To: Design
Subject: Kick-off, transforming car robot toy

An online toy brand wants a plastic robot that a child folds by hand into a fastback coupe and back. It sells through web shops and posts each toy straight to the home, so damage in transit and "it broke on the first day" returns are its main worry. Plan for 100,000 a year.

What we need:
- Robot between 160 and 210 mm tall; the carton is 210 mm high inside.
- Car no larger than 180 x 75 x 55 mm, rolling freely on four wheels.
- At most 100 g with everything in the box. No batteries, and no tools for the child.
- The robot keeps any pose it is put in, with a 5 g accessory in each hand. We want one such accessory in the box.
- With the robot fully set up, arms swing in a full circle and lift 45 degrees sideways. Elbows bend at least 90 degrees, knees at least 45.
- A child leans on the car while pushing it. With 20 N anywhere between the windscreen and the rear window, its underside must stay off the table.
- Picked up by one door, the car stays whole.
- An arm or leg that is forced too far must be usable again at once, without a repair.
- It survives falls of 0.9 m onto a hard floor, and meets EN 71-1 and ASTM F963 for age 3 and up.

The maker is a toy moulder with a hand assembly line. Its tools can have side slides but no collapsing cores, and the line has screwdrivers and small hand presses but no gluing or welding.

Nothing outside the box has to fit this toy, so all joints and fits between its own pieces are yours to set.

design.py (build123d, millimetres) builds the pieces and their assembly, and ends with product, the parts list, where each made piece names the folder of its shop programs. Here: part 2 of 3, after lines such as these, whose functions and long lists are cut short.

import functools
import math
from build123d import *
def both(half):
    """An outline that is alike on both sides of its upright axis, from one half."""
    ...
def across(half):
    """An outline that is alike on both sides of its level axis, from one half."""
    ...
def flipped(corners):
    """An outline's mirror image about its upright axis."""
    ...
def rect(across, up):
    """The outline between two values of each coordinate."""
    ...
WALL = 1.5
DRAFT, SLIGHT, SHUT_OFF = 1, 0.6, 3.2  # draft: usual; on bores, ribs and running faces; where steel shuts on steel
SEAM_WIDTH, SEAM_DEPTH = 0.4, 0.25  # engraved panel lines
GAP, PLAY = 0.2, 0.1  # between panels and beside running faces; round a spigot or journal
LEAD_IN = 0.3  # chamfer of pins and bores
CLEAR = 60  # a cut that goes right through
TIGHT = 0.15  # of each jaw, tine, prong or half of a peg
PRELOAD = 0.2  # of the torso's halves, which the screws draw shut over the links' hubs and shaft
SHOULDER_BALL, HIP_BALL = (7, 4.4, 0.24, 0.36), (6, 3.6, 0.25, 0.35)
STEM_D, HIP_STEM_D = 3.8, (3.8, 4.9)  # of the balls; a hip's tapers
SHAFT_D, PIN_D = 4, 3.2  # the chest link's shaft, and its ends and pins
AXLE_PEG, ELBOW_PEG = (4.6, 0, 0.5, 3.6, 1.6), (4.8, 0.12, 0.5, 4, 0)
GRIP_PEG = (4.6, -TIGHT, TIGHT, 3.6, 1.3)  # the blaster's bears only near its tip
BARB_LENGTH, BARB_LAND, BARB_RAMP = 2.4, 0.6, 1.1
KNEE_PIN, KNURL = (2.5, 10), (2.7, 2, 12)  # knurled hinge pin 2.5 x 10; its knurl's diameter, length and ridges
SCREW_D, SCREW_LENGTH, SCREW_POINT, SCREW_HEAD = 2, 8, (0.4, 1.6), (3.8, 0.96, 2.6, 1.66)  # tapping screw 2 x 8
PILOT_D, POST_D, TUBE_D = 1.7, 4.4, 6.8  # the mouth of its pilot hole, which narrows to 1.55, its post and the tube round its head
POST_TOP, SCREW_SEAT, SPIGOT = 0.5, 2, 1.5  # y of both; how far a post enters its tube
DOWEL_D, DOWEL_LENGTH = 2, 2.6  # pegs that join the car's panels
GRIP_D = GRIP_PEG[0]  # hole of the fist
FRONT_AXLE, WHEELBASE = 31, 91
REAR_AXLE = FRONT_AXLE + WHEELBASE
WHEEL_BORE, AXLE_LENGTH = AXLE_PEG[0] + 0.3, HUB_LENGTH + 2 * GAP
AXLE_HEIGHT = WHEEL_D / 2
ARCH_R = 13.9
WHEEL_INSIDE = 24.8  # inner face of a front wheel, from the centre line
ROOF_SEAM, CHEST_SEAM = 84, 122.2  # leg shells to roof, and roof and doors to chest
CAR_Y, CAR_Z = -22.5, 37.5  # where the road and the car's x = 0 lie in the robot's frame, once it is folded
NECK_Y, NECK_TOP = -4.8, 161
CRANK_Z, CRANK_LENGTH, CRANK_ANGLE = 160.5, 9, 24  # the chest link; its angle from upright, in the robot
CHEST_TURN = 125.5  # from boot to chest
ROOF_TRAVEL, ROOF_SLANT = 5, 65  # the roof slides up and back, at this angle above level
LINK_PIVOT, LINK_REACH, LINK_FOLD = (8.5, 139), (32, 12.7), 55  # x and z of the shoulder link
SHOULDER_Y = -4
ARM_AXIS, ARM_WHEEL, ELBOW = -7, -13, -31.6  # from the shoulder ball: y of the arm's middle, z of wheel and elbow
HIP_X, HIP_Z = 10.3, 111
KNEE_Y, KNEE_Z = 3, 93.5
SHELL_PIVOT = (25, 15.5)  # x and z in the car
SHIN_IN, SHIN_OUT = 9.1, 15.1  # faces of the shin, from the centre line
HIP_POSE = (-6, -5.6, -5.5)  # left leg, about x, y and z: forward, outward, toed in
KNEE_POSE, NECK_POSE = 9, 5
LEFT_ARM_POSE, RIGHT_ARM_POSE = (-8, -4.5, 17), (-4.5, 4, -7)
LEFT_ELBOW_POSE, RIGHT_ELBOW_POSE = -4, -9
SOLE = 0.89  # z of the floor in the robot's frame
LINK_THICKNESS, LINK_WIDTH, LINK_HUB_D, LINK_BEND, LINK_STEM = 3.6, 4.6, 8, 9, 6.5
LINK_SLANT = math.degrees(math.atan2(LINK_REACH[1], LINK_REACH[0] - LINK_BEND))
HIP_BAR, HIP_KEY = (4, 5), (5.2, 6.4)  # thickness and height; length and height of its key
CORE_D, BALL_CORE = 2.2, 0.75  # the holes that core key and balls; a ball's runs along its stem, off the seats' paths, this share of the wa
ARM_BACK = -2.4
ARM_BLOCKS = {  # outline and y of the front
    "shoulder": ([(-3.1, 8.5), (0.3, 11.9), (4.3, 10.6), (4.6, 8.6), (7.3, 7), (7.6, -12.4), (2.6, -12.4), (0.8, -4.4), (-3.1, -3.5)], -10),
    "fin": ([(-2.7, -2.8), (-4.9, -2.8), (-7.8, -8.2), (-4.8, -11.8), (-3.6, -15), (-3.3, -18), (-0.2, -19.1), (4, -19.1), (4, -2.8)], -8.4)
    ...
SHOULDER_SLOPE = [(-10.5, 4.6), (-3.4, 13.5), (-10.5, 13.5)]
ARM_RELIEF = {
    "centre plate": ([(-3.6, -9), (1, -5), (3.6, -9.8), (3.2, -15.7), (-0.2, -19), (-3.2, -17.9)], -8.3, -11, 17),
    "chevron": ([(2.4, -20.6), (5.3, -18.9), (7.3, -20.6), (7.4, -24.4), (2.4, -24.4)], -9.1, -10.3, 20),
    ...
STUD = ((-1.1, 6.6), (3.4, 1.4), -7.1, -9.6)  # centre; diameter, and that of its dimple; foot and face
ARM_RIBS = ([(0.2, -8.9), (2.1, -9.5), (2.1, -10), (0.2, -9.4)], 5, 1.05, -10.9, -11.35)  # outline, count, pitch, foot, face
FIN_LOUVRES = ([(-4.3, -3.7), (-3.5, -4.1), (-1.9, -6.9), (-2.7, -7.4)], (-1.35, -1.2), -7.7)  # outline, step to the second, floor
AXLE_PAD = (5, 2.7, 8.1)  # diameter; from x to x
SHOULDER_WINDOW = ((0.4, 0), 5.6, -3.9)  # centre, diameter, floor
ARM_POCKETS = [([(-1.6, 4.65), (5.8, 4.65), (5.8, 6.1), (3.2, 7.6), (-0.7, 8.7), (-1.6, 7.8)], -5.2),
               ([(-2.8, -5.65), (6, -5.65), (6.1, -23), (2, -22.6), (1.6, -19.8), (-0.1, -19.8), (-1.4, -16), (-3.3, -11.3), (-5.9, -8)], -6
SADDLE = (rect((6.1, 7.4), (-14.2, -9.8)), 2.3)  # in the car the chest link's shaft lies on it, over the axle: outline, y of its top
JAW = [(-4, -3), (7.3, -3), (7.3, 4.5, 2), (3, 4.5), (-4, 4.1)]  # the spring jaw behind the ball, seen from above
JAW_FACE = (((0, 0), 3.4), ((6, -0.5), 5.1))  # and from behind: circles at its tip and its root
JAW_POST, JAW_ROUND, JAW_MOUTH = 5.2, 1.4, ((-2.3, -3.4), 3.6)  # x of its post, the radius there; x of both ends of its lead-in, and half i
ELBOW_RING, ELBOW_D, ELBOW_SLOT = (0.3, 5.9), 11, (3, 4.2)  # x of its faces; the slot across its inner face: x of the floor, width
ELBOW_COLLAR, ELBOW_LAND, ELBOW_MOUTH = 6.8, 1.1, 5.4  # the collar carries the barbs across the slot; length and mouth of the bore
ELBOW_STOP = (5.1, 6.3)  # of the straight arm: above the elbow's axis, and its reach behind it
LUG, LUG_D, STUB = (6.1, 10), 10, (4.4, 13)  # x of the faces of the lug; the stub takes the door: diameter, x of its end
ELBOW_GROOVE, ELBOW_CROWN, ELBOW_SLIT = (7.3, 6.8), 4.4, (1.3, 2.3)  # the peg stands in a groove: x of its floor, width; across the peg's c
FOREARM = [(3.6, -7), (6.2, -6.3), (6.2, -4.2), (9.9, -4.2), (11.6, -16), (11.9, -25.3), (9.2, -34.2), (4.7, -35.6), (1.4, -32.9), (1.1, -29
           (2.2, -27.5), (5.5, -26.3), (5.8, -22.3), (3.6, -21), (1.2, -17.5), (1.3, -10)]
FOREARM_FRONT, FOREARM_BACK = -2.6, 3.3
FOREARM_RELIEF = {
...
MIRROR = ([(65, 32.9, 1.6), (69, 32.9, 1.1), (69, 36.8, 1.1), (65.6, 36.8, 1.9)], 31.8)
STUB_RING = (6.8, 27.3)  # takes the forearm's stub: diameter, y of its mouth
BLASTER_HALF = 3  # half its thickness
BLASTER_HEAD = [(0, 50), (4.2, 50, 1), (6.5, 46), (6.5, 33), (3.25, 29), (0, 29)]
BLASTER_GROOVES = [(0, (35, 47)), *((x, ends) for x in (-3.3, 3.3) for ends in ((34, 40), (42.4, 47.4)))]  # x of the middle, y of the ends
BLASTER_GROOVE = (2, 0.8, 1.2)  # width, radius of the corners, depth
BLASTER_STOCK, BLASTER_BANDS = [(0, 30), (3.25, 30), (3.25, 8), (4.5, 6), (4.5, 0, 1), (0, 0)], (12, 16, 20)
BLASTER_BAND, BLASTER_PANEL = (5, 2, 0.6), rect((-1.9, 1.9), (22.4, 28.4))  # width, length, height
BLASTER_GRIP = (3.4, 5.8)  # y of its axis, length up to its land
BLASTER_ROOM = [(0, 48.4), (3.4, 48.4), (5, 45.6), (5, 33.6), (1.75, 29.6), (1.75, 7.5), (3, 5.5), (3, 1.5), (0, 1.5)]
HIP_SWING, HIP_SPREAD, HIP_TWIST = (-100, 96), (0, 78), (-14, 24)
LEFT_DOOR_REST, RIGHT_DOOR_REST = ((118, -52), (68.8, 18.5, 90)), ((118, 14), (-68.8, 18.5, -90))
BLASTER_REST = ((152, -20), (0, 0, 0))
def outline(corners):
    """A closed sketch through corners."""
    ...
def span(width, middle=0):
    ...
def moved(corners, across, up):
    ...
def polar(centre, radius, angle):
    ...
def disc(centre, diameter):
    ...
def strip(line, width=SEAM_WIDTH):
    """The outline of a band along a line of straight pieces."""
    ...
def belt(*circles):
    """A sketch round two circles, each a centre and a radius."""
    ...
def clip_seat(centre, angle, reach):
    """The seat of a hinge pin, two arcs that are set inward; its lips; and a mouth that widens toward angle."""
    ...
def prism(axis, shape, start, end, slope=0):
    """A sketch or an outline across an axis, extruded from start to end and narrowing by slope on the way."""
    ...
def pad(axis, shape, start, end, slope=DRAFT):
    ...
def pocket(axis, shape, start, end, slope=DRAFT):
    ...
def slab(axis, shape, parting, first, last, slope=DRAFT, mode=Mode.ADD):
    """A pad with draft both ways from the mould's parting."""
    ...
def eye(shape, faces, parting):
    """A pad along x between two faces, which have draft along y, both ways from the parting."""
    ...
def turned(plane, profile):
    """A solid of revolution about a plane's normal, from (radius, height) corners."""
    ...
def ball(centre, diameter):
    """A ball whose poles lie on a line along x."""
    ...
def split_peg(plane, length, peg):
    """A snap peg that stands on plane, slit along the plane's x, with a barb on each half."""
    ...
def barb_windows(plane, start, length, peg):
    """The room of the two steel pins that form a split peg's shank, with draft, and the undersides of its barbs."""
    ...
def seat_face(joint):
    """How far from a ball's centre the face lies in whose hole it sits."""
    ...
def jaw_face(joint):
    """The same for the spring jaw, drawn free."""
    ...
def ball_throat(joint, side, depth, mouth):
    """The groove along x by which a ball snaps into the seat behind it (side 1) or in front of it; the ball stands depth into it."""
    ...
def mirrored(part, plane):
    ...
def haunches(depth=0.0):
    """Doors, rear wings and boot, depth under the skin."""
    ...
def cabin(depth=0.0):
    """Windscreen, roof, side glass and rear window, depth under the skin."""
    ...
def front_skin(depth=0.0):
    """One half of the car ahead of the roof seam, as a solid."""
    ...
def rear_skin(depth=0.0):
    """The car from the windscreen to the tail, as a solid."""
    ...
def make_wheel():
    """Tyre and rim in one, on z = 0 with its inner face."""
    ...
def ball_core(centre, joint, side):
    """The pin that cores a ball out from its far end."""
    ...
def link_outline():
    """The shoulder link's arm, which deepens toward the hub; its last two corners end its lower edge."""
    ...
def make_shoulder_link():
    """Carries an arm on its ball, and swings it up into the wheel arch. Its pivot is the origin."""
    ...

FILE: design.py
def make_hip_bar():
    """Both hip balls on a bar that the torso's halves shut in."""
    (thickness, height), (neck, root), shoulder = HIP_BAR, HIP_STEM_D, CROTCH + GAP
    end = HIP_X - math.sqrt(HIP_BALL[0] ** 2 - neck ** 2) / 2 + PLAY
    with BuildPart() as bar:
        slab("y", rect(span(2 * shoulder), span(height)), 0, *span(thickness))
        slab("y", rect(span(HIP_KEY[0]), span(HIP_KEY[1])), 0, *span(thickness))
        for side in (1, -1):
            add(turned(Plane((0, 0, 0), z_dir=(side, 0, 0)), [(0, shoulder - PLAY), (root / 2, shoulder - PLAY), (neck / 2, end), (0, end)]))
            add(ball((side * HIP_X, 0, 0), HIP_BALL[0]))
            add(ball_core((side * HIP_X, 0), HIP_BALL, side), mode=Mode.SUBTRACT)
        pocket("y", disc((0, 0), CORE_D), thickness / 2, WALL - thickness / 2)
    return bar.part


def elbow_bore():
    """It grips the peg near its barbs, and widens toward the peg's root."""
    r, (inner, outer) = ELBOW_PEG[0] / 2, ELBOW_RING
    return turned(Plane((0, ARM_AXIS, ELBOW), z_dir=(1, 0, 0)), [(0, 0), (r, 0), (r, inner + ELBOW_LAND), (ELBOW_MOUTH / 2, outer - LEAD_IN), (ELBOW_MOUTH / 2 + LEAD_IN, outer), (0, outer)])


def shoulder_room():
    """The room of the shoulder ball between the arm and its jaw, and the throat in each."""
    front, back, ((lip, edge), mouth), (_, _, spring, catch) = -seat_face(SHOULDER_BALL), jaw_face(SHOULDER_BALL), JAW_MOUTH, SHOULDER_BALL
    (_, middle), reach = JAW_FACE[1]
    gap = [(JAW_POST, front, JAW_ROUND), (JAW_POST, back, JAW_ROUND), (lip, back), (edge, mouth), (-20, mouth + LEAD_IN), (-20, -mouth - LEAD_IN), (edge, -mouth), (lip, front)]
    return prism("z", gap, *span(2 * reach + GAP, middle)) + [ball_throat(SHOULDER_BALL, side, depth, 2 * edge) for side, depth in ((1, spring + catch / 2), (-1, catch / 2))]


@functools.cache
def make_left_upper_arm():
    """Shoulder socket, rear axle and elbow ring. The shoulder ball is the origin."""
    elbow = (ARM_AXIS, ELBOW)
    with BuildPart() as arm:
        for corners, front in ARM_BLOCKS.values():
            slab("y", corners, ARM_AXIS, front, ARM_BACK)
        pocket("x", SHOULDER_SLOPE, *span(CLEAR), 0)
        for relief in ARM_RELIEF.values():
            pad("y", *relief)
        centre, (diameter, dimple), foot, face = STUD
        pad("y", disc(centre, diameter), foot, face, 12)
        pocket("y", disc(centre, dimple), face, face + 2 * SEAM_DEPTH, 20)
        rib, count, pitch, foot, face = ARM_RIBS
        with Locations([(0, 0, -k * pitch) for k in range(count)]):
            pad("y", rib, foot, face, 0)
        louvre, step, floor = FIN_LOUVRES
        with Locations((0, 0, 0), (step[0], 0, step[1])):
            pocket("y", louvre, ARM_BLOCKS["fin"][1], floor, 10)
        # The rear wheel's axle
        pad("x", disc((ARM_AXIS - 0.9, ARM_WHEEL), AXLE_PAD[0]), AXLE_PAD[1], AXLE_PAD[2] - GAP, 0)
        pad("x", disc((ARM_AXIS, ARM_WHEEL), WHEEL_BORE + 1), AXLE_PAD[2] - 1, AXLE_PAD[2], 0)
        add(split_peg(Plane((AXLE_PAD[2], ARM_AXIS, ARM_WHEEL), x_dir=(0, 1, 0), z_dir=(1, 0, 0)), AXLE_LENGTH, AXLE_PEG))
        pad("y", SADDLE[0], ARM_BACK - GAP, SADDLE[1], SLIGHT)
        chamfer(arm.edges().group_by(Axis.Y)[-1].sort_by(Axis.X)[0], LEAD_IN)
        # The elbow's ring, and the stop of the straight arm
        eye(disc(elbow, ELBOW_D), ELBOW_RING, ARM_AXIS)
        slab("y", rect((0, ELBOW_SLOT[0]), span(ELBOW_SLOT[1], ELBOW)), ARM_AXIS, *span(ELBOW_D + 1, ARM_AXIS), -SLIGHT, Mode.SUBTRACT)
        eye(disc(elbow, ELBOW_COLLAR), ELBOW_RING, ARM_AXIS)
        add(elbow_bore(), mode=Mode.SUBTRACT)
        pad("y", rect((ELBOW_RING[1] - 1, AXLE_PAD[2]), span(2.4, ELBOW + ELBOW_STOP[0] + 1.2)), ARM_AXIS, ARM_AXIS + ELBOW_STOP[1], SLIGHT)
        # The socket: the ball snaps between the arm and a spring jaw behind it
        add(prism("z", JAW, *span(CLEAR)) & prism("y", belt(*JAW_FACE), JAW[0][1], JAW[2][1], DRAFT))
        add(shoulder_room(), mode=Mode.SUBTRACT)
        pocket("y", disc((0, 0), SHOULDER_BALL[1]), ARM_AXIS, JAW[2][1], 0)
        centre, diameter, floor = SHOULDER_WINDOW
        pocket("y", disc(centre, diameter), ARM_RELIEF["eye of the shoulder"][2], floor, SLIGHT)
        for corners, floor in ARM_POCKETS:
            pocket("y", corners, ARM_BACK, floor)
    return arm.part


def make_right_upper_arm():
    return mirrored(make_left_upper_arm(), Plane.YZ)


@functools.cache
def make_left_forearm():
    """Forearm and fist. The elbow's axis is x."""
    with BuildPart() as forearm:
        slab("y", FOREARM, 0, FOREARM_FRONT, FOREARM_BACK)
        for relief in FOREARM_RELIEF.values():
            pad("y", *relief)
        louvre, count, pitch, floor = FOREARM_LOUVRES
        with Locations([(0, 0, -k * pitch) for k in range(count)]):
            pocket("y", louvre, FOREARM_RELIEF["louvre plate"][2], floor, 8)
        pocket("y", FRAME_WINDOW[0], FOREARM_RELIEF["frame"][2], FRAME_WINDOW[1], 20)
        # The lug, whose square corner stops the straight arm; the elbow's peg; the stub for the door
        with BuildSketch(mode=Mode.PRIVATE) as lug:
            Circle(LUG_D / 2)
            Polygon((0, 0), polar((0, 0), LUG_D / 2, -12), (ELBOW_STOP[1], LUG_D / 2 - 0.07), (0, LUG_D / 2), align=None)
        eye(lug.sketch, LUG, 0)
        (root, groove), crown, catch = ELBOW_GROOVE, ELBOW_CROWN / 2, ELBOW_RING[0] - GAP
        pocket("y", across([(LUG[0] - 1, groove / 2), (root, groove / 2, 0.5)]), *span(CLEAR), 0)
        prongs = outline(across([(-CLEAR, LUG_D), (catch, LUG_D), (catch, crown), (root, crown, 0.6), (root, LUG_D), (root + GAP, LUG_D)]))
        prongs -= belt(((root - ELBOW_SLIT[0] / 2, 0), ELBOW_SLIT[0] / 2), ((catch - BARB_LENGTH - 1, 0), ELBOW_SLIT[1] / 2))
        add(split_peg(Plane((root + GAP, 0, 0), x_dir=(0, 1, 0), z_dir=(-1, 0, 0)), root + GAP - catch, ELBOW_PEG) & prism("y", prongs, *span(CLEAR)))
        pad("x", disc((0, 0), STUB[0]), LUG[1] - GAP, STUB[1], 0)
        chamfer(forearm.edges().group_by(Axis.X)[-1], LEAD_IN)
        slab("y", disc(FIST, GRIP_D), 0, *span(10), -SLIGHT, Mode.SUBTRACT)
        for face, way in ((FOREARM_RELIEF["fist"][2], 1), (FOREARM_BACK, -1)):
            pocket("y", disc(FIST, GRIP_D + 2 * LEAD_IN), face, face + way * 2 * LEAD_IN, 30)
        pocket("y", FOREARM_POCKET[0], FOREARM_BACK, FOREARM_POCKET[1])
    return forearm.part


def make_right_forearm():
    return mirrored(make_left_forearm(), Plane.YZ)


def hip_room():
    """The room of the hip ball and its stem, with a vee in front that takes the jaw's push, the gap at the jaw's foot, and a notch for the twisted stem."""
    top, inside, face, r = HIP_CORNERS[0][1][1] + 1, HIP_MOUTH[2][0], jaw_face(HIP_BALL), HIP_BALL[0] / 2
    (gap, foot), (edge, cover), lean = HIP_FOOT, HIP_ROOF, math.radians(HIP_VEE)
    vee = [(y, (r + y * math.cos(lean)) / math.sin(lean)) for y in (-r - PLAY, HIP_FRONT)]
    rounding = (face - gap) / 2 - PLAY / 2
    shape = [(HIP_FRONT, cover), *vee[::-1], *((y, -z) for y, z in vee), *HIP_SHELF, (gap, foot, rounding), (face, foot, rounding), (face, cover)]
    with BuildPart() as room:
        add([prism("x", shape, 0, HIP_WALL, SLIGHT), prism("x", shape, 0, inside, -SLIGHT)])
        pad("x", rect((HIP_FRONT, face + 1), (cover - PLAY, top)), edge, inside, -SLIGHT)
        pad("z", HIP_MOUTH, HIP_SHELF[0][1] + PLAY, top, 0)
        add(ball_throat(HIP_BALL, 1, sum(HIP_BALL[2:]), inside))
        stem = Plane((0, -GAP, 0), z_dir=(*polar((0, 0), 1, 180 - HIP_TWIST[1]), 0))
        add(turned(stem, [(0, r / 2), (HIP_STEM_D[0] / 2 - PLAY, r / 2), (HIP_STEM_D[1] / 2, HIP_X - CROTCH), (0, HIP_X - CROTCH)]))
    return room.part


def knee_pin_hole():
    return prism("x", disc((KNEE_Y, KNEE_Z - HIP_Z), KNEE_PIN[0]), KNEE_PIN_END, CLEAR)


@functools.cache
def make_left_thigh():
    """The hip ball snaps in from the inner side, and a steel pin holds the shin. The hip ball is the origin."""
    fork, start = (SHIN_IN - GAP - HIP_X, SHIN_OUT + GAP - HIP_X), jaw_face(HIP_BALL) - 1
    with BuildPart() as thigh:
        for corners, front, back in THIGH_BLOCKS.values():
            slab("y", corners, 0, front, back)
        for corner in HIP_CORNERS:
            pocket("x", corner, *span(CLEAR), 0)
        for relief in THIGH_RELIEF.values():
            pad("y", *relief)
        louvre, count, pitch, floor = THIGH_LOUVRES
        face = THIGH_RELIEF["hip plate"][2]
        with Locations([(0, 0, -k * pitch) for k in range(count)]):
            pocket("y", louvre, face, floor, 10)
        pocket("y", THIGH_SLOT[0], face, THIGH_SLOT[1], 3)
        pocket("y", KNEE_GROOVE[0], THIGH_RELIEF["middle knee pad"][2], KNEE_GROOVE[1], 0)
        # The hip socket, and the slot that frees its jaw
        add(hip_room(), mode=Mode.SUBTRACT)
        pocket("y", disc((0, 0), HIP_BALL[1]), 0, THIGH_BACK, 0)
        add(prism("y", HIP_SLOT, start, THIGH_BACK + 1, -SLIGHT) - prism("y", HIP_JAW, start, THIGH_BACK + 1, SLIGHT), mode=Mode.SUBTRACT)
        # The knee: room for the shin, whose front and whose toe meet the floor
        pocket("y", rect(fork, (-CLEAR, KNEE_POCKET)), KNEE_FLOOR, THIGH_BACK, -SLIGHT)
        for corners, floor in KNEE_CORES:
            pocket("y", corners, KNEE_FLOOR, floor)
        add(knee_pin_hole(), mode=Mode.SUBTRACT)
    return thigh.part


def make_right_thigh():
    return mirrored(make_left_thigh(), Plane.YZ)


def make_knee_pin():
    """Knurled hinge pin 2.5 x 10, along z from its plain end."""
    (diameter, length), (crest, knurled, ridges) = KNEE_PIN, KNURL
    r = diameter / 2
    with BuildPart() as pin:
        add(turned(Plane.XY, [(0, 0), (r - GAP, 0), (r, GAP), (r, length), (0, length)]))
        pad("z", [polar((0, 0), (r - PLAY / 2, crest / 2)[k % 2], k * 180 / ridges) for k in range(2 * ridges)], length - knurled, length, 0)
    return pin.part


SHIN_PIVOT = (SHELL_PIVOT[1] + CAR_Y, SHELL_PIVOT[0] + CAR_Z)
SHIN_MIDDLE, SHIN_PEG_LENGTH = (SHIN_IN + SHIN_OUT) / 2, SHIN_OUT + GAP + PIVOT_LAND + GAP - SHIN_IN


def shin_peg_plane():
    """Where the peg that keeps the leg shell on stands, on its tongue."""
    return Plane((SHIN_IN, *SHIN_PIVOT), x_dir=(0, *polar((0, 0), 1, SHIN_TONGUE[0])), z_dir=(1, 0, 0))


def cheek_slit():
    """The room between the shin's two cheeks, round at its foot."""
    (width, foot), top = CHEEK_SLIT, KNEE_Z + 20
    return prism("y", belt(((SHIN_MIDDLE, foot + width / 2), width / 2), ((SHIN_MIDDLE, top), width / 2 + 0.25)), *span(CLEAR))


def shin_eye_bore():
    """It has the draft of the journal that it grips."""
    return prism("x", disc(SHIN_PIVOT, JOURNAL_D - SHIN_EYE[1]), SHIN_OUT + GAP, SHIN_IN, SLIGHT)


@functools.cache
def make_left_shin():
    """The link from the knee to the pivot of the leg shell, which hides it."""
    knee, peg, reach = (KNEE_Y, KNEE_Z), shin_peg_plane(), KNEE_FLOOR - KNEE_Y
    toe = [polar(knee, math.hypot(reach, up), math.degrees(math.atan2(up, reach)) - KNEE_BEND) for up in SHIN_TOE[::-1]]
    (eye_d, _, slit), (angle, length, thickness) = SHIN_EYE, SHIN_TONGUE
    with BuildPart() as shin:
        slab("x", outline([*SHIN, *toe]) + disc(SHIN_PIVOT, eye_d), SHIN_MIDDLE, SHIN_IN, SHIN_OUT)
        pocket("x", SHIN_POCKET, SHIN_OUT, SHIN_IN + WALL)
        # The knee's end: a bore for the pin, and two cheeks with a friction pad each
        radius, turn, diameter, preload = CHEEK_PAD
        for face, way in ((SHIN_IN, -1), (SHIN_OUT, 1)):
            pad("x", disc(polar(knee, radius, turn), diameter + 2 * (GAP + preload)), face, face + way * (GAP + preload), 45)
        pocket("x", disc(knee, KNEE_PIN[0] + GAP), *span(CLEAR), 0)
        add(cheek_slit(), mode=Mode.SUBTRACT)
        # The shell's end: the slit ring is the bearing and the brake; the peg inside it carries no load
        add(shin_eye_bore(), mode=Mode.SUBTRACT)
        slab("x", strip([SHIN_PIVOT, polar(SHIN_PIVOT, -eye_d, angle)], slit), SHIN_MIDDLE, SHIN_IN, SHIN_OUT, -SLIGHT, Mode.SUBTRACT)
        pad("x", belt((SHIN_PIVOT, AXLE_PEG[0] / 2 + LEAD_IN), (polar(SHIN_PIVOT, length - 2, angle), AXLE_PEG[0] / 2)), SHIN_IN, SHIN_IN - thickness)
        add(split_peg(peg, SHIN_PEG_LENGTH, AXLE_PEG))
        add(barb_windows(peg, -thickness, SHIN_PEG_LENGTH, AXLE_PEG), mode=Mode.SUBTRACT)
    return shin.part


def make_right_shin():
    return mirrored(make_left_shin(), Plane.YZ)


# ---------------------------------------------------------------- torso, head and chest link

LINK_PIVOTS = [LINK_PIVOT, *flipped([LINK_PIVOT])]
TORSO = both([*CHEST_OUTLINE, *WAIST_OUTLINE, *CROTCH_OUTLINE])


def hip_seat():
    """The room of the hip bar, which its key and both halves of the torso shut in."""
    return prism("x", rect(span(HIP_BAR[0]), span(HIP_BAR[1] + PLAY, HIP_Z)), *span(CLEAR))


def neck_bearing():
    return prism("z", disc((0, NECK_Y), NECK_D + PLAY), NECK_WALLS[1][0] - GAP, NECK_WALLS[1][1] + GAP)


def tower_step():
    return prism("y", rect(span(CLEAR), (NECK_TOP, TOWER_TOP + 1)), TOWER_STEP, TORSO_FRONT - 1, -DRAFT)


def blade_window():
    """The room of the steel that forms the front of the roof's blade."""
    levels = TORSO_BACK - WALL - GAP, BLADE[0] + 5
    return prism("y", rect(span(BLADE_SIZE[2] + 2 * GAP), span(CLEAR, BLADE[1])), *levels, SLIGHT) & prism("y", rect(span(CLEAR), BLADE_WINDOW), *levels, SHUT_OFF)


def blade_section():
    """The blade, along its slide and across it: round where the fork comes on, square where the barbs catch."""
    length, thickness, _ = BLADE_SIZE
    return outline([(-length / 2, -thickness / 2), (length / 2, -thickness / 2, thickness / 2 - GAP), (length / 2, thickness / 2, thickness / 2 - GAP), (-length / 2, thickness / 2)])


def round_pivot(radius, z):
    """The point at height z in the car that lies at radius behind the leg shells' pivot."""
    return SHELL_PIVOT[0] + math.sqrt(radius ** 2 - (z - SHELL_PIVOT[1]) ** 2), z


def ramp_end(foot, length):
    return polar(foot, length, 90 - ROOF_SLANT)


def pillar_nose():
    """The lower and the upper end of the face that overhangs a heel, in the car."""
    return [round_pivot(HEEL_R + PLAY, z) for z in (HEEL[0] - 1, HEEL[1])]


def roof_rests():
    """The pillars and fins of the back."""
    base, (low, tip), rests = TORSO_BACK - CAR_Y - GAP, pillar_nose(), []
    fronts = [[(PILLAR_FRONT, base), low, tip, (RAMPS[0][1][0] - LEAD_IN, tip[1])], [(RAMPS[1][1][0] - 2, base)]]
    for (middle, foot, length), front in zip(RAMPS, fronts):
        end = ramp_end(foot, length)
        side = prism("x", [(z + CAR_Y, x + CAR_Z) for x, z in (*front, foot, end, (end[0] + LEAD_IN, base))], *span(CLEAR))
        rests += [side & prism("y", rect(span(RAMP_WALL, way * middle), (0, 2 * CRANK_Z)), end[1] + CAR_Y + 1, 0, -SLIGHT) for way in (1, -1)]
    return rests

def make_torso_front():
    """Chest frame, waist and pelvis, with two screw posts and the pivots of the shoulder links."""
    floor, link_face = TORSO_FRONT + WALL, SHOULDER_Y - LINK_THICKNESS / 2
    with BuildPart() as torso:
        pad("y", TORSO, 0, TORSO_RIM)
        pad("y", both([*CHEST_OUTLINE, (0, WAIST_TOP)]), 0, TORSO_FRONT)
        for half, *levels in WAIST_RELIEF.values():
            pad("y", both(half), *levels)
        for corners, *levels in WAIST_PODS.values():
            add([prism("y", side, *levels) for side in (corners, flipped(corners))])
        pocket("y", TONGUE_SLOT[0], WAIST_RELIEF["tongue"][2], TONGUE_SLOT[1], 10)
        for half, depth in ((CHEST_ROOM, floor), (WAIST_ROOM, -WAIST_FLOOR), (CROTCH_ROOM, -CROTCH_FLOOR)):
            pocket("y", both(half), 0, depth)
        # A window for each shoulder link: its two ends are the link's stops
        bend, root = moved(link_outline()[-2:], LINK_PIVOT[0], LINK_PIVOT[1] - LINK_OPEN)
        upright = polar(LINK_PIVOT, LINK_WIDTH / 2 + LINK_OPEN, LINK_SLANT + LINK_FOLD + 90)
        window = [root, bend, polar(upright, 30, LINK_SLANT + LINK_FOLD), upright]
        add([prism("y", side, link_face - GAP, 0, -SLIGHT) for side in (window, flipped(window))], mode=Mode.SUBTRACT)
        z, width, depth = GATE_NOTCH
        pocket("y", rect((RIBCAGE - 2 * WALL, RIBCAGE + 1), span(width, z)), 0, -depth, SHUT_OFF)
        line, thickness, top = SPINE
        add([prism("y", side(strip(line, thickness)), floor - GAP, top, SLIGHT) for side in (list, flipped)])
        for centre in LINK_PIVOTS:
            pad("y", disc(centre, TUBE_D), floor - GAP, link_face, 0)
        for centres, top in ((SCREW_PLACES, POST_TOP), (LINK_PIVOTS, link_face + LINK_THICKNESS + SPIGOT)):
            for x, z in centres:
                r = POST_D / 2
                add(turned(Plane((x, 0, z), z_dir=(0, 1, 0)), [(0, floor - GAP), (r + 0.04, floor - GAP), (r - 0.04, top - LEAD_IN), (r - LEAD_IN, top), (0, top)]))
                pocket("y", disc((x, z), PILOT_D), top, floor + GAP, SLIGHT)
        # Two open bearings for the neck, which the chest link's shaft and a tongue of the back close, and a rib on which its paddle stands
        add(tower_step(), mode=Mode.SUBTRACT)
        for width, levels in zip(NECK_WALL_WIDTH, NECK_WALLS):
            pad("y", rect(span(width), levels), floor - GAP, -SHAFT_D / 2 - 2 * GAP, SLIGHT)
            pocket("z", belt(((0, NECK_Y), (NECK_D + PLAY) / 2), ((0, 0), NECK_D / 2 + GAP)) & outline(rect(span(CLEAR), (-CLEAR, 0))), levels[0] - GAP, levels[1] + GAP, 0)
        pad("y", rect(span(thickness), (SCREW_PLACES[0][1] + PILOT_D, NECK_PADDLE[1] - PLAY)), floor - GAP, NECK_Y + NECK_D / 3, SLIGHT)
        (_, length, tip), root = CRANK_FINGER, SHAFT_D / 2 - PLAY
        flank = Location((0, CRANK_Z), math.degrees(math.asin((root - tip) / length)) - CRANK_ANGLE - CHEST_TURN) * outline(rect((0, 20), (-20, -root - PLAY / 2)))
        add([prism("y", side(FINGER_STOP), floor - GAP, -SHAFT_D / 2 - 2 * GAP, SLIGHT) & prism("x", flank, *span(CLEAR)) for side in (list, flipped)])
        # A vee presses the chest link's shaft into the back's half bearing
        apex, half = PRELOAD - SHAFT_D / math.sqrt(2), SHAFT_D / 2 + PLAY
        pocket("x", moved(across([(apex, 0), (apex + half, half), (1, half)]), 0, CRANK_Z), *span(CLEAR), 0)
        add(hip_seat(), mode=Mode.SUBTRACT)
    return torso.part


def make_torso_back():
    """The cover, with two screw tubes, the brakes of neck and shoulder links, and the blade and ramps on which the roof slides."""
    floor, (_, thickness, width), socket = TORSO_BACK - WALL, BLADE_SIZE, POST_D / 2 + PLAY
    with BuildPart() as torso:
        pad("y", TORSO, 0, CROTCH_BACK)
        pad("y", both([*CHEST_OUTLINE, *WAIST_OUTLINE[:2], (0, WAIST_OUTLINE[1][1])]), 0, TORSO_BACK)
        for half, depth in ((CHEST_ROOM, floor), (WAIST_ROOM, floor), (CROTCH_ROOM, CROTCH_FLOOR)):
            pocket("y", both(half), 0, depth)
        for x, z in SCREW_PLACES:
            end, shank = POST_TOP - SPIGOT, SCREW_D / 2 + PLAY
            pad("y", disc((x, z), TUBE_D), floor + GAP, end, SLIGHT)
            add(turned(Plane((x, 0, z), z_dir=(0, 1, 0)), [(0, end), (socket, end), (socket, POST_TOP), (shank, POST_TOP), (shank, SCREW_SEAT),
                                                           (POST_D / 2, SCREW_SEAT), (socket, TORSO_BACK + 1), (0, TORSO_BACK + 1)]), mode=Mode.SUBTRACT)
        # The rim of a tube presses on the hub of each shoulder link
        hub, rim = SHOULDER_Y + LINK_THICKNESS / 2, TUBE_D / 2 + PLAY
        for x, z in LINK_PIVOTS:
            add(turned(Plane((x, 0, z), z_dir=(0, 1, 0)), [(socket, hub + PLAY / 2), (rim, hub - PRELOAD), (rim + PLAY, floor + GAP), (socket - PLAY, floor + GAP)]))
        # The tower's lid, a rib that backs the shaft, the tongue behind the neck and the fork that grips it
        pad("y", rect(span(2 * TOWER - WALL), (TOWER_TOP - WALL, TOWER_TOP - GAP)), floor + GAP, SHAFT_D / 2 + 2 * GAP, SLIGHT)
        pad("y", rect(span(SPINE[1]), (CRANK_Z - 1, TOWER_TOP - WALL / 2)), floor + GAP, SHAFT_D / 2 + PLAY, SLIGHT)
        pad("y", rect(span(NECK_D), NECK_WALLS[1]), floor + GAP, NECK_Y + 1, SLIGHT)
        add(neck_bearing(), mode=Mode.SUBTRACT)
        fork_width, levels = NECK_FORK
        grip, tip = NECK_D / 2 - TIGHT, NECK_Y - NECK_D / 3
        pad("y", rect(span(fork_width), levels), floor + GAP, tip, SLIGHT)
        pocket("z", both([(0, floor - 1), (grip - PLAY, floor - 1), (grip, NECK_Y - 0.5), (grip + LEAD_IN, tip - GAP), (0, tip - GAP)]), levels[0] - GAP, levels[1] + GAP, 0)
        add([hip_seat(), prism("x", disc((0, CRANK_Z), SHAFT_D), *span(CLEAR))], mode=Mode.SUBTRACT)
        # The roof's blade between two cheeks, over a window for the mould
        low, high = BLADE_WINDOW
        pad("y", rect(span(width + 2 * CHEEK_WALL), (low + GAP, high - GAP)), floor + 1, BLADE[0] + thickness - 0.5, SHUT_OFF)
        add(blade_window(), mode=Mode.SUBTRACT)
        pad("x", Location(BLADE, ROOF_SLANT) * blade_section(), *span(width + 1), 0)
        add(roof_rests())
    return torso.part


def helmet(rise=0.0):
    """The helmet, lofted from its flat back to the brow; rise makes it fuller."""
    with BuildPart() as body:
        loft([Plane.XZ.offset(-y + rise * (HEAD_BACK - y) / 14) * outline(both([(half - 1, HELMET_RIM), (half, HELMET_RIM + 3), (half, top + rise, HELMET_CORNER)]))
              for y, half, top in HELMET])
    return body.part


def make_head():
    """Helmet, face and neck, cored out from behind. It is drawn in the robot's frame."""
    with BuildPart() as head:
        add(helmet())
        pocket("y", rect(span(CLEAR), (CHIN, JAWLINE[0][0][1] - 1)), JAWLINE[1] + 1.2, -CLEAR, 0)
        add([helmet(CREST_HEIGHT) & prism("y", crest, HEAD_BACK, -CLEAR / 3, SLIGHT) for crest in CRESTS])
        pad("y", both(JAWLINE[0]), HEAD_BACK, JAWLINE[1])
        rib, count, pitch, foot, face = EAR_RIBS
        for side in (list, flipped):
            add([prism("y", side(EAR[0]), HEAD_BACK, EAR[1], DRAFT) - prism("x", EAR_SLOPE, *span(CLEAR)), prism("y", side(TEMPLE[0]), HEAD_BACK, TEMPLE[1], DRAFT)])
            add([prism("y", side(moved(rib, 0.9 - abs(k - 4) * 0.2, -k * pitch)), foot, face) for k in range(count)])
            pocket("y", side(EYE[0]), -CLEAR, EYE[1], 0)
            pad("y", side(CHEEK[0]), *CHEEK[1:])
        sweep_back = [prism("z", side(VISOR_SWEEP), CHIN, HELMET[0][2]) for side in (list, flipped)]
        add([prism("y", both(half), *levels) - sweep_back for half, *levels in FACE_RELIEF.values()])
        pocket("y", rect(span(NECK_D + 1), (NECK_TOP, CHIN + 0.35)), HEAD_BACK, NECK_Y)
        # The neck; the paddle at its end keeps it in, and meets the torso's front at either end of the turn
        paddle, foot, top = NECK_PADDLE
        pad("z", disc((0, NECK_Y), NECK_D), top, CHIN + 1, 0)
        pad("z", moved(both(paddle), 0, NECK_Y), foot, top, 0)
        room, (shallow, deep), step = HEAD_ROOM
        add(prism("y", both(room), HEAD_BACK, deep, DRAFT) - prism("x", [(deep - 1, step - 1), (shallow, room[0][1]), (deep - 1, room[0][1])], *span(CLEAR)), mode=Mode.SUBTRACT)
    return head.part


def make_chest_link():
    """A shaft with two crank arms, which lifts the chest over the folded arms. Its axis is x, and its arms point up."""
    (inner, outer), (height, thickness, bead), (faces, length, tip) = CRANK_ARM, CRANK_WEB, CRANK_FINGER
    with BuildPart() as link:
        pad("x", disc((0, 0), SHAFT_D), *span(2 * inner), 0)
        for side in (1, -1):
            pad("x", belt(((0, 0), CRANK_BOSS_R), ((0, CRANK_LENGTH), CRANK_BOSS_R)), side * inner, side * outer, 0)
            pad("x", outline(rect(span(thickness), (0, height))) + disc((0, height), bead), side * (TOWER + 2 * GAP), side * inner, 0)
            pad("x", belt(((0, 0), SHAFT_D / 2 - PLAY), ((length, 0), tip)), side * faces[0], side * faces[1], 0)
            for z, end in zip((0, CRANK_LENGTH), CRANK_ENDS):
                add(turned(Plane((0, 0, z), z_dir=(side, 0, 0)), [(0, outer), (PIN_D / 2, outer), (PIN_D / 2, end - LEAD_IN), (PIN_D / 2 - LEAD_IN, end), (0, end)]))
    return link.part


def make_screw():
    """Tapping screw 2 x 8; the origin lies under its head."""
    (tip, point), (head, edge, crown_d, height) = SCREW_POINT, SCREW_HEAD
    return turned(Plane.XY, [(0, -SCREW_LENGTH), (tip / 2, -SCREW_LENGTH), (SCREW_D / 2, point - SCREW_LENGTH), (SCREW_D / 2, 0),
                             (head / 2, 0), (head / 2, edge), (crown_d / 2, height), (0, height)])


# ---------------------------------------------------------------- the car's panels

def mesh(corners, floor, view):
    """Sinks a diamond mesh into the solid floor, inside an outline that is sketched on the plane view, outside the car."""
    field, step = outline(corners).face(), MESH_PITCH / 2
    middle, tip = field.bounding_box().center(), step - MESH_BAR / math.sqrt(2)
    places = [(middle.X + i * step, middle.Y + j * step) for i in range(-20, 21) for j in range(-4, 5) if (i + j) % 2 == 0]
    places = [place for place in places if all(field.is_inside((*polar(place, tip, angle), 0)) for angle in range(0, 360, 90))]
    rays = [Axis(view.from_local_coords(place), view.z_dir) for place in places]
    hits = [min(floor.find_intersection_points(ray), key=lambda hit: (hit[0] - ray.position).length) for ray in rays]
    rim = [Vector(*polar((0, 0), 1.25 * tip, angle), MESH_DEPTH / 4) for angle in range(0, 360, 90)]
    pit = Solid(Shell([Face(Wire.make_polygon(points)) for points in (rim, *((a, b, (0, 0, -MESH_DEPTH)) for a, b in zip(rim, [*rim[1:], rim[0]])))]))
    add([Plane(point, x_dir=view.x_dir - normal * normal.dot(view.x_dir), z_dir=normal).location * pit for point, normal in hits], mode=Mode.SUBTRACT)


def stencil(axis, shapes, start, end):
    """Prisms through several sketches or outlines."""
    return [prism(axis, shape, start, end) for shape in shapes]


def engrave(prisms, floor):
    """Sinks the skin, inside the prisms, to the solid floor."""
    add((Part() + prisms) - floor, mode=Mode.SUBTRACT)


def emboss(prisms, face):
    """Raises the skin, inside the prisms, to the solid face."""
    add((Part() + prisms) & face)


def ring(centre, inner, outer):
    return disc(centre, outer) - disc(centre, inner)


def door_room(wall=0.0):
    """The room that the door takes from a leg shell; with wall, also the wall on which it lies."""
    bed = [*moved(DOOR_BED, -wall * 1.1, -wall * 0.2), (40, 50), (40, 5)]
    side = [*moved(DOOR_EDGE, -wall, -wall), (DOOR_EDGE[-1][0], DOOR_EDGE[0][1])]
    return prism("x", bed, 50, 100) & prism("y", side, 40, 0, DRAFT)


def wheel_well(wall=0.0):
    """The room of a front wheel; with wall, also the wall round it."""
    return prism("y", disc(FRONT_ARCH, 2 * (ARCH_R + wall)), WHEEL_INSIDE - GAP - wall, 40, -DRAFT)


@functools.cache
def leg_inside(depth):
    """All that lies inside a leg shell, from depth under its outer faces."""
    share = depth / WALL
    return front_skin(depth) - door_room(share * BED_WALL) - wheel_well(share * WALL)


def front_axle_plane():
    return Plane((FRONT_AXLE, WHEEL_INSIDE - GAP, AXLE_HEIGHT), x_dir=(1, 0, 0), z_dir=(0, 1, 0))


def scallop():
    """The hollow along the foot of the door, which runs out at both ends."""
    stations, (low, crease, high), flank = SCALLOP
    with BuildPart() as hollow:
        loft([Plane.YZ.offset(x) * outline([(flank + GAP, low), (flank - depth + GAP * (depth == 0), crease), (flank + 2 * GAP, high), (flank + 2, crease)]) for x, depth in stations],
             ruled=True)
    return hollow.part


def along_y(centre):
    return Plane((centre[0], 0, centre[1]), z_dir=(0, 1, 0))


def door_sockets():
    """The tapered holes for the door's front pegs."""
    mouth = DOOR_PEG_D / 2 + 1.25 * PLAY
    return [turned(along_y(centre), [(0, tip - GAP), (end / 2, tip - GAP), (mouth, bed), (mouth + LEAD_IN, 40), (0, 40)]) for centre, (bed, tip), end, _ in DOOR_PEGS]


@functools.cache
def leg_shell():
    """Bonnet, wing and windscreen of one side, with the front axle, the journal for the shin, the heel and the fingers for the door."""
    above, ahead, beside = ("z", 23, 60), ("x", -5, 19), ("y", 17, 40)

    def on(view, *shapes):
        return stencil(view[0], shapes, *view[1:])

    with BuildPart() as shell:
        add(front_skin())
        wipers, bars = [strip(*wiper) for wiper in WIPERS], [outline(strip(line, GRILLE_BARS[1])) for line in GRILLE_BARS[0]]
        emboss(on(beside, disc(FRONT_ARCH, 2 * (ARCH_R + ARCH_LIP))) + on(above, *wipers) + on(ahead, SPLITTER), front_skin(RAISED))
        engrave(on(above, outline(WINDSCREEN) - list(map(outline, wipers)), *map(strip, BONNET_SEAMS)) + on(beside, HEADLAMP, *map(strip, WING_SEAMS))
                + on(ahead, strip(NOSE_CREASE), ring(*FOG_LENS)), front_skin(SEAM_DEPTH))
        lamp_rim = outline(HEADLAMP) - offset(outline(HEADLAMP), -HEADLAMP_RIM, kind=Kind.INTERSECTION, mode=Mode.PRIVATE)
        engrave(on(above, VENT) + on(ahead, outline(GRILLE) - bars, outline(INTAKE) - bars, outline(FOG_POCKET) - outline(FOG_LAMP)) + on(beside, lamp_rim), front_skin(SUNK))
        add([door_room(), wheel_well(), leg_inside(WALL), scallop()], mode=Mode.SUBTRACT)
        add(prism("y", SHELL_SIDE, 40, GAP / 2, SLIGHT), mode=Mode.INTERSECT)
        add(prism("y", rect((SHELL_SIDE[3][0], SHELL_SIDE[4][0]), (0, AXLE_HEIGHT + 0.5)), 0, 40) - prism("y", WELL_SIDE, 40, 0, SLIGHT), mode=Mode.SUBTRACT)
        # The heel, which the torso's pillar bears on, and the fingers of the door's sockets
        heel = [round_pivot(HEEL_R, HEEL[0]), round_pivot(HEEL_R, HEEL[1] + 2), round_pivot(HEEL_R - HEEL_WALL, HEEL[1] + 2), round_pivot(HEEL_R - HEEL_WALL, HEEL[0])]
        fingers = [prism("y", Location(centre, way) * outline(DOOR_FINGER), tip, bed + 3, -0.5) for centre, (bed, tip), _, ways in DOOR_PEGS for way in ways]
        add([part & leg_inside(MID_WALL) for part in (prism("y", heel, RAMPS[0][0] - RAMP_WALL, 24, -0.5), *fingers)])
        # The tube of the pivot, cored from the wheel well; its journal; the axle
        face, well, end = SHIN_OUT + GAP, WHEEL_INSIDE - GAP, SHIN_IN + 2 * GAP
        pad("y", disc(SHELL_PIVOT, PIVOT_TUBE_D), face, well - GAP, -DRAFT)
        journal = prism("y", disc(SHELL_PIVOT, JOURNAL_D), face, end, SLIGHT)
        add(journal.chamfer(LEAD_IN, None, journal.edges().group_by(Axis.Y)[0]))
        bore, land = WHEEL_BORE / 2, face + PIVOT_LAND
        add(turned(along_y(SHELL_PIVOT), [(0, end), (bore + LEAD_IN, end), (bore + PLAY, end + LEAD_IN), (bore, land), (PIVOT_RECESS_D / 2 - 0.1, land),
                                          (PIVOT_RECESS_D / 2, well), (0, well)]), mode=Mode.SUBTRACT)
        add(split_peg(front_axle_plane(), AXLE_LENGTH, AXLE_PEG))
        add(barb_windows(front_axle_plane(), face - well - 1, AXLE_LENGTH, AXLE_PEG), mode=Mode.SUBTRACT)
        mesh(VENT, front_skin(SUNK), Plane.XY.offset(above[2]))
        for corners, bar in zip((GRILLE, INTAKE), GRILLE_BARS[0]):
            mesh([(min(max(y, 2 * GAP), bar[0][0] - GRILLE_BARS[1] / 2 - GAP), z) for y, z in corners], front_skin(SUNK), Plane.YZ.offset(ahead[1]))
    return shell.part


def dowel(centre, diameter, tip, root, slope=0):
    """A peg along y, with a lead-in at its tip; it thickens by slope toward its root."""
    r, shank = diameter / 2, tip + 2 * LEAD_IN
    return turned(along_y(centre), [(0, tip), (r - LEAD_IN, tip), (r, shank), (r + (root - shank) * math.tan(math.radians(slope)), root), (0, root)])


def dowel_ribs(ribs):
    """Ribs that run across the shell to its wall. Each is a dowel, an outline about it whose x points to the wall, and the y at which it begins."""
    return (Part() + [prism("y", Location(centre, way) * outline(corners), start, 32, -0.5) for (centre, way, _), corners, start in ribs]) & leg_inside(MID_WALL)


def make_left_leg_shell():
    """With four dowels on its inner edge. The rib of the third meets the shin when the shell is turned into the car."""
    with BuildPart() as shell:
        add(leg_shell())
        add(dowel_ribs([(place, rect((-place[2], 6), span(DOWEL_RIB)), GAP / 2) for place in DOWELS]))
        add([dowel(centre, DOWEL_D, -DOWEL_LENGTH, GAP) for centre, *_ in DOWELS])
        add(door_sockets(), mode=Mode.SUBTRACT)
    return shell.part


def make_right_leg_shell():
    """With a socket for each dowel of the left shell."""
    (width, thickness, length), (mouth, depth), (*gripped, last) = DOWEL_FINGER, SOCKET_MOUTH, DOWELS
    r, edge = DOWEL_D / 2, GAP / 2
    face, apex, near = DOWEL_SPRING - r, r * math.sqrt(2), r + PLAY
    finger, vee = rect((face - thickness, face), span(width)), across([(apex, 0), (GAP, apex - GAP), (GAP, r + SOCKET_RIB), (6, r + SOCKET_RIB)])
    ribs = [rib for place in gripped for rib in ((place, finger, edge), (place, vee, edge), (place, rect((-place[2], 6), span(DOWEL_RIB)), length))]
    ribs += [(last, rect((-last[2], 6), (side * near, side * (near + SOCKET_RIB))), edge) for side in (1, -1)]
    with BuildPart() as shell:
        add(leg_shell())
        add(dowel_ribs(ribs) - [turned(along_y(centre), [(0, 0), (mouth / 2 + edge, 0), (-face - PLAY, edge + depth), (0, edge + depth)]) for centre, *_ in DOWELS])
        add(door_sockets(), mode=Mode.SUBTRACT)
    return mirrored(shell.part, Plane.XZ)


def chest_pin():
    """Where the chest link's pins lie in the car."""
    return polar((CRANK_Z - CAR_Z, -CAR_Y), CRANK_LENGTH, CRANK_ANGLE + CHEST_TURN)


@functools.cache
def make_chest():
    """Boot, tail and rear wings, with a notch for the head and two webs that clip onto the chest link."""
    arch, lamp = (REAR_AXLE, AXLE_HEIGHT), TAIL_LAMPS[0]
    lamps = [outline(side(moved(lamp, k * TAIL_LAMPS[2], 0))) for k in range(TAIL_LAMPS[1]) for side in (list, flipped)]
    diffuser = [*DIFFUSER, flipped(DIFFUSER[1])]
    seams = [strip([(x, side * y) for x, y in line]) for line in DECK_SEAMS for side in (1, -1)]
    cap = ring(FILLER_CAP[0], FILLER_CAP[1] - SEAM_WIDTH, FILLER_CAP[1] + SEAM_WIDTH)
    with BuildPart() as chest:
        add(rear_skin())
        emboss([prism("y", disc(arch, 2 * (ARCH_R + ARCH_LIP)), side * 25, side * 40) for side in (1, -1)], haunches(RAISED))
        add(prism("y", [*TAIL_EDGE, (TAIL_EDGE[-1][0], 50), (CHEST_SEAM, 50)], *span(80)), mode=Mode.INTERSECT)
        engrave(stencil("z", seams, 29.5, 50) + stencil("x", [both(PLATE), *diffuser, strip(LID_SEAM), strip(flipped(LID_SEAM))], 145, 170)
                + [part for side in (1, -1) for part in stencil("y", [*map(strip, QUARTER_SEAMS), REFLECTOR, cap], side * 24, side * 40)], rear_skin(SEAM_DEPTH))
        engrave(stencil("x", [outline(both(TAIL_BAND)) - lamps, outline(both(PLATE_RECESS)) - outline(both(PLATE))], 145, 170), rear_skin(SUNK))
        add([rear_skin(WALL), prism("y", disc(arch, 2 * ARCH_R), *span(80)), prism("z", across(NOTCH), 25, 50)], mode=Mode.SUBTRACT)
        # Two webs: each ends in a clip, and its lower edge rests on the link's shaft. Beside each stands an eye for a door's peg
        (x, z), half = chest_pin(), PIN_D / 2 + CLIP_WALL
        web = outline([(x - CLIP_REACH, z - half + 0.05), *WEB_FOOT, (160, 45), (130, 45), (CHEST_SEAM + 3, z + half + GAP), (x - CLIP_REACH, z + half - 0.05)])
        reach, gap = CLIP_SLIT
        web -= [clip_seat((x, z), 180, CLIP_REACH), belt(((x, z), gap / 2 + PLAY), ((x + reach - gap / 2, z), gap / 2))]
        (ex, ez), eye_d, faces = DOOR_EYE
        slit = [(ex - eye_d, ez - EYE_SLIT[2] / 2), (EYE_SLIT[0], ez - EYE_SLIT[1] / 2), (EYE_SLIT[0], ez + EYE_SLIT[1] / 2), (ex - eye_d, ez + EYE_SLIT[2] / 2)]
        lug = belt(((ex, ez), eye_d / 2), ((150, ez), eye_d / 2 + 0.35)) - [disc((ex, ez), EYE_PEG[1]), outline(slit)]
        for side in (1, -1):
            tapered = prism("x", rect([side * y for y in WEB], (20, 50)), x - CLIP_REACH, 160, -0.55)
            plan = [(ex - eye_d, side * faces[0]), (152, side * (faces[0] - 0.4)), (152, side * 34), (CHEST_SEAM + GAP, side * 34), (CHEST_SEAM + GAP, side * faces[1]),
                    (ex - eye_d, side * (faces[1] - 0.1))]
            add([part & rear_skin(MID_WALL) for part in (prism("y", web, *span(80)) & tapered, prism("y", lug, *span(80)) & prism("z", plan, 20, 40))])
        add(prism("y", STAY[0], *span(CLEAR)) & prism("x", rect(span(STAY[1]), (0, 20)), STAY[0][1][0], STAY[0][2][0], -SLIGHT) & rear_skin(MID_WALL))
        mesh(TAIL_MESH, rear_skin(SUNK), Plane.YZ.offset(170))
        for corners in diffuser:
            mesh([(y, z + 1.2 * (z < TAIL_EDGE[0][1])) for y, z in corners], rear_skin(SEAM_DEPTH), Plane.YZ.offset(170))
    return chest.part


def fork_plan():
    """The width of the roof's fork, with draft."""
    return prism("z", rect((0, FORK_BACK), span(BLADE_SIZE[2] - GAP)), 50, 25, SLIGHT)


def make_roof():
    """Roof and rear window. In the robot it hangs on the back, and its tongue stands behind the head."""
    length, thickness, _ = BLADE_SIZE
    blade = Location((BLADE[1] - CAR_Z, BLADE[0] - CAR_Y), 90 - ROOF_SLANT)
    with BuildPart() as roof:
        add(cabin())
        engrave([prism("z", across(REAR_WINDOW), 30, 50)], cabin(SEAM_DEPTH))
        (x, y), (long, wide), top = AERIAL
        pad("z", belt(((x - long / 2, y), wide / 4), ((x + long / 2, y), wide / 2)), top - 2, top, 8)
        add(cabin(WALL), mode=Mode.SUBTRACT)
        add(prism("z", across([(ROOF_SEAM + GAP, 0), (ROOF_SEAM + GAP, ROOF_HALF), (CHEST_SEAM - GAP, ROOF_HALF), *TONGUE]), 30, 50), mode=Mode.INTERSECT)
        # The fork that grips the torso's blade: its root stops the shut roof, and the barb of its spring tine the open one
        face, root, barb = thickness / 2, length / 2, -length / 2 - ROOF_TRAVEL
        (above, below), grip, tip = (face + wall for wall in FORK_WALL), face - TIGHT, barb - FORK_TIP
        fork = outline([(tip, above), (root - 1, above, 1), (root + 1, 7), (root + 6, 7), (root + 6, -below), (barb, -below), (tip, -below + 1)])
        slot = outline([(tip, face + GAP), (barb - 0.4, grip - FORK_BARB), (barb, grip - FORK_BARB), (barb, grip), (-root, grip), (root, face + PLAY, face - GAP),
                        (root, -face, face - GAP), (barb, -face), (tip, -face - 2 * LEAD_IN)])
        add(prism("y", blade * (fork - slot) + outline([*FORK_PAD, (FORK_BACK, 50), (FORK_PAD[0][0], 50)]), *span(CLEAR)) & fork_plan() & cabin(MID_WALL))
        # Four ribs, which lie on the ramps of the back wherever the roof stands
        for middle, (x, z), reach in RAMPS:
            start = polar((x, z + PLAY), 2 * GAP, 90 - ROOF_SLANT)
            side = prism("y", [start, ramp_end(start, 2 * reach), (start[0] - GAP, 50)], *span(CLEAR))
            add([side & prism("z", rect((0, CHEST_SEAM + 20), span(RAMP_RIB, way * middle)), z, 50, -SLIGHT) & cabin(MID_WALL) for way in (1, -1)])
        add(prism("y", TONGUE_TAB[0], *span(TONGUE_TAB[1])) & cabin(SUNK))
    return roof.part


def door_bed():
    """What a leg shell takes from the inside of its door."""
    return prism("x", [*moved(DOOR_BED, GAP / 2, 0), (0, 50), (0, 5)], 50, SHELL_SIDE[7][0] - 1)

@functools.cache
def make_left_door():
    """Door, side windows and mirror. It plugs onto the car, and is laid aside for the robot."""
    arch, (eyelet, _, faces) = (REAR_AXLE, AXLE_HEIGHT), DOOR_EYE
    elbow = REAR_AXLE + ELBOW - ARM_WHEEL, AXLE_HEIGHT
    with BuildPart() as door:
        add(rear_skin())
        emboss([prism("y", disc(arch, 2 * (ARCH_R + ARCH_LIP)), 25, 40)], haunches(RAISED))
        add(prism("y", DOOR_SIDE, ROOF_HALF + GAP, 40, SLIGHT), mode=Mode.INTERSECT)
        engrave(stencil("y", [*SIDE_WINDOWS, MIRROR_SAIL, HANDLE_DISH, *map(strip, DOOR_SEAMS)], 15, 40), rear_skin(SEAM_DEPTH))
        pad("y", HANDLE[0], 29.5, HANDLE[1], 3)
        housing = prism("y", MIRROR[0], 22, MIRROR[1], 1.5)
        add(housing.fillet(0.7, housing.edges().group_by(Axis.Y)[-1]))
        add([rear_skin(WALL), door_bed(), scallop(), prism("y", disc(arch, 2 * ARCH_R), 20, 40, -DRAFT)], mode=Mode.SUBTRACT)
        # Two long pegs for the leg shell, one for the chest's slit eye, and a ring that carries the elbow's stub
        posts = [*(dowel(centre, DOOR_PEG_D, tip, 40, SLIGHT) for centre, (_, tip), *_ in DOOR_PEGS), dowel(eyelet, EYE_PEG[0], faces[0] - 2 * LEAD_IN, 40, SLIGHT),
                 prism("y", ring(elbow, STUB[0] + 3 * PLAY, STUB_RING[0]), STUB_RING[1], 40, -SLIGHT)]
        add([post & rear_skin(SUNK) for post in posts])
    return door.part


def make_right_door():
    return mirrored(make_left_door(), Plane.XZ)


def make_blaster():
    """The hand weapon, cored out from below; its slit grip springs into the fist."""
    with BuildPart() as blaster:
        slab("z", both(BLASTER_HEAD), 0, -BLASTER_HALF, BLASTER_HALF)
        across_stock, along_stock, proud = BLASTER_BAND
        slab("z", both(BLASTER_STOCK), 0, -BLASTER_HALF, BLASTER_HALF - proud)
        for y in BLASTER_BANDS:
            pad("z", rect(span(across_stock), span(along_stock, y)), BLASTER_HALF - 1, BLASTER_HALF, 15)
        pad("z", BLASTER_PANEL, BLASTER_HALF - 1, BLASTER_HALF, 15)
        width, radius, depth = BLASTER_GROOVE
        for x, ends in BLASTER_GROOVES:
            pocket("z", [(*corner, radius) for corner in rect(span(width, x), ends)], BLASTER_HALF, BLASTER_HALF - depth, 10)
        y, length = BLASTER_GRIP
        add(split_peg(Plane((BLASTER_STOCK[-2][0] - PLAY, y, 0), x_dir=(0, 0, 1), z_dir=(1, 0, 0)), length, GRIP_PEG))
        pocket("z", both(BLASTER_ROOM), -BLASTER_HALF, 0.4)
    return blaster.part


# ---------------------------------------------------------------- the robot, as it stands

def about(point, angles):
    """A turn about a point."""
    return Pos(point) * Rot(*angles) * Pos(-Vector(point))


def on_floor(part, place, angles):
    """The place of a loose piece that lies on the floor."""
    turn = Rot(0, 0, angles[2]) * Rot(*angles[:2], 0)
    box = (turn * part).bounding_box()
    return Pos(place[0] - box.center().X, place[1] - box.center().Y, -box.min.Z) * turn


def way(place, direction):
    """A direction of a piece, as the piece lies in the robot."""
    return list((place * Pos(direction)).position - place.position)


def joint(name, kind, on, place, axis, **more):
    """A joint that moves the body of its own name."""
    return {"name": name, "type": kind, "on": on, "moves": name, "at": list(place.position), "axis": way(place, axis), **more}


def ends(moving, *copies):
    """The stops of a joint whose two copies meet at both ends of its range."""
    return [{"joint": moving["name"], "at": limit, "between": list(copies)} for limit in moving["range"]]


def less(limits, value, sign=1):
    """A range about the straight limb, counted from the pose."""
    return sorted(sign * limit - value for limit in limits)


def ball_setting(name, turn):
    """The three values of a ball joint that give its limb a turn."""
    about_x, about_y, about_z = turn.inverse().orientation
    return {f"{name}.turn": round(-about_x, 2), f"{name}.lean": round(about_y, 2), f"{name}.tilt": round(-about_z, 2)}


if __name__ == "__main__":
    LEFT, RIGHT = 1, -1
    ALONG_X, ALONG_Y, ALONG_Z = (1, 0, 0), (0, 1, 0), (0, 0, 1)
    torso = Pos(0, 0, -SOLE)
    car = Plane((0, CAR_Y, CAR_Z), x_dir=ALONG_Z, z_dir=ALONG_Y).location
    crank = torso * Pos(0, 0, CRANK_Z) * Rot(-CRANK_ANGLE, 0, 0)
    chest = torso * about((0, 0, CRANK_Z), (CHEST_TURN, 0, 0)) * car
    roof_way = (0, *polar((0, 0), 1, ROOF_SLANT))
    arm_pose, elbow_pose = {LEFT: LEFT_ARM_POSE, RIGHT: RIGHT_ARM_POSE}, {LEFT: LEFT_ELBOW_POSE, RIGHT: RIGHT_ELBOW_POSE}
    hip_pose = {side: (HIP_POSE[0], side * HIP_POSE[1], side * HIP_POSE[2]) for side in (LEFT, RIGHT)}
    link, arm, forearm, rear_wheel, thigh, shin, shell, front_wheel = ({} for _ in range(8))
    for side in (LEFT, RIGHT):
        link[side] = torso * Pos(side * LINK_PIVOT[0], SHOULDER_Y, LINK_PIVOT[1]) * Rot(0, 0, 90 - 90 * side)
        arm[side] = Pos((link[side] * Pos(LINK_REACH[0], 0, LINK_REACH[1])).position) * Rot(*arm_pose[side])
        forearm[side] = arm[side] * Pos(0, ARM_AXIS, ELBOW) * Rot(elbow_pose[side], 0, 0)
        rear_wheel[side] = arm[side] * Pos(side * (AXLE_PAD[2] + GAP), ARM_AXIS, ARM_WHEEL) * Rot(0, side * 90, 0)
        thigh[side] = torso * Pos(side * HIP_X, 0, HIP_Z) * Rot(*hip_pose[side])
        shin[side] = thigh[side] * Pos(-side * HIP_X, 0, -HIP_Z) * about((0, KNEE_Y, KNEE_Z), (KNEE_POSE, 0, 0))
        shell[side] = shin[side] * about(shin_peg_plane().origin, (180, 0, 0)) * car
        front_wheel[side] = shell[side] * Pos(FRONT_AXLE, side * WHEEL_INSIDE, AXLE_HEIGHT) * Rot(-side * 90, 0, 0)
    wheel, shoulder_link, screw, knee_pin = make_wheel(), make_shoulder_link(), make_screw(), make_knee_pin()
    left_door, right_door, blaster = make_left_door(), make_right_door(), make_blaster()

    assembly = Compound(children=[
        torso * make_torso_front(),  # Torso front-1
        torso * make_torso_back(),  # Torso back-1
        *[torso * Location((x, SCREW_SEAT, z), (-90, 0, 0)) * screw for x, z in SCREW_PLACES],  # Screw
        torso * Pos(0, 0, HIP_Z) * make_hip_bar(),  # Hip bar-1
        torso * about((0, NECK_Y, 0), (0, 0, NECK_POSE)) * make_head(),  # Head-1
        crank * make_chest_link(),  # Chest link-1
        chest * make_chest(),  # Chest-1
        torso * Pos(Vector(roof_way) * ROOF_TRAVEL) * car * make_roof(),  # Roof-1
        link[LEFT] * shoulder_link,  # Shoulder link-1
        link[RIGHT] * shoulder_link,  # Shoulder link-2
        arm[LEFT] * make_left_upper_arm(),  # Left upper arm-1
        arm[RIGHT] * make_right_upper_arm(),  # Right upper arm-1
        forearm[LEFT] * make_left_forearm(),  # Left forearm-1
        forearm[RIGHT] * make_right_forearm(),  # Right forearm-1
        thigh[LEFT] * make_left_thigh(),  # Left thigh-1
        thigh[RIGHT] * make_right_thigh(),  # Right thigh-1
        shin[LEFT] * make_left_shin(),  # Left shin-1
        shin[RIGHT] * make_right_shin(),  # Right shin-1
        *[thigh[side] * Location((side * KNEE_PIN_END, KNEE_Y, KNEE_Z - HIP_Z), (0, side * 90, 0)) * knee_pin for side in (LEFT, RIGHT)],  # Knee pin
        shell[LEFT] * make_left_leg_shell(),  # Left leg shell-1
        shell[RIGHT] * make_right_leg_shell(),  # Right leg shell-1
        front_wheel[LEFT] * wheel,  # Wheel-1
        front_wheel[RIGHT] * wheel,  # Wheel-2
        rear_wheel[LEFT] * wheel,  # Wheel-3
        rear_wheel[RIGHT] * wheel,  # Wheel-4
        on_floor(left_door, *LEFT_DOOR_REST) * left_door,  # Left door-1
        on_floor(right_door, *RIGHT_DOOR_REST) * right_door,  # Right door-1
        on_floor(blaster, *BLASTER_REST) * blaster,  # Blaster-1
    ])

    GREEN, GREY, DARK, BLACK = "#14b45c plastic", "#9c988a plastic", "#4a4a50 plastic", "#17171d plastic"
    COLOURS = {
        GREEN: ["Head", "Chest link", "Chest", "Roof", "Left leg shell", "Right leg shell", "Left door", "Right door"],
        GREY: ["Torso front", "Torso back", "Left upper arm", "Right upper arm", "Left forearm", "Right forearm", "Left thigh", "Right thigh"],
        DARK: ["Left shin", "Right shin", "Blaster"],
        BLACK: ["Wheel", "Shoulder link", "Hip bar"],
    }
    ACETAL = ("Shoulder link", "Hip bar")  # the balls, which run in ABS sockets
    pieces = {name: {"folder": name.lower().replace(" ", "_"), "material": "acetal (POM)" if name in ACETAL else "ABS", "finish": colour}
              for colour, names in COLOURS.items() for name in names}
    pieces["Chest link"]["material"] = "polycarbonate"  # its shaft carries a push on the roof
    pieces["Screw"] = {"bought": f"TAPPING {SCREW_D}x{SCREW_LENGTH}"}
    pieces["Knee pin"] = {"bought": f"knurled hinge pin {KNEE_PIN[0]} x {KNEE_PIN[1]}, steel", "material": "mild steel", "finish": "zinc steel", "grams": 0.39}

    bodies = {"torso": ["Torso front-1", "Torso back-1", "Hip bar-1", "Screw-1", "Screw-2"],
              "neck": ["Head-1"], "crank": ["Chest link-1"], "chest": ["Chest-1"], "roof": ["Roof-1"]}
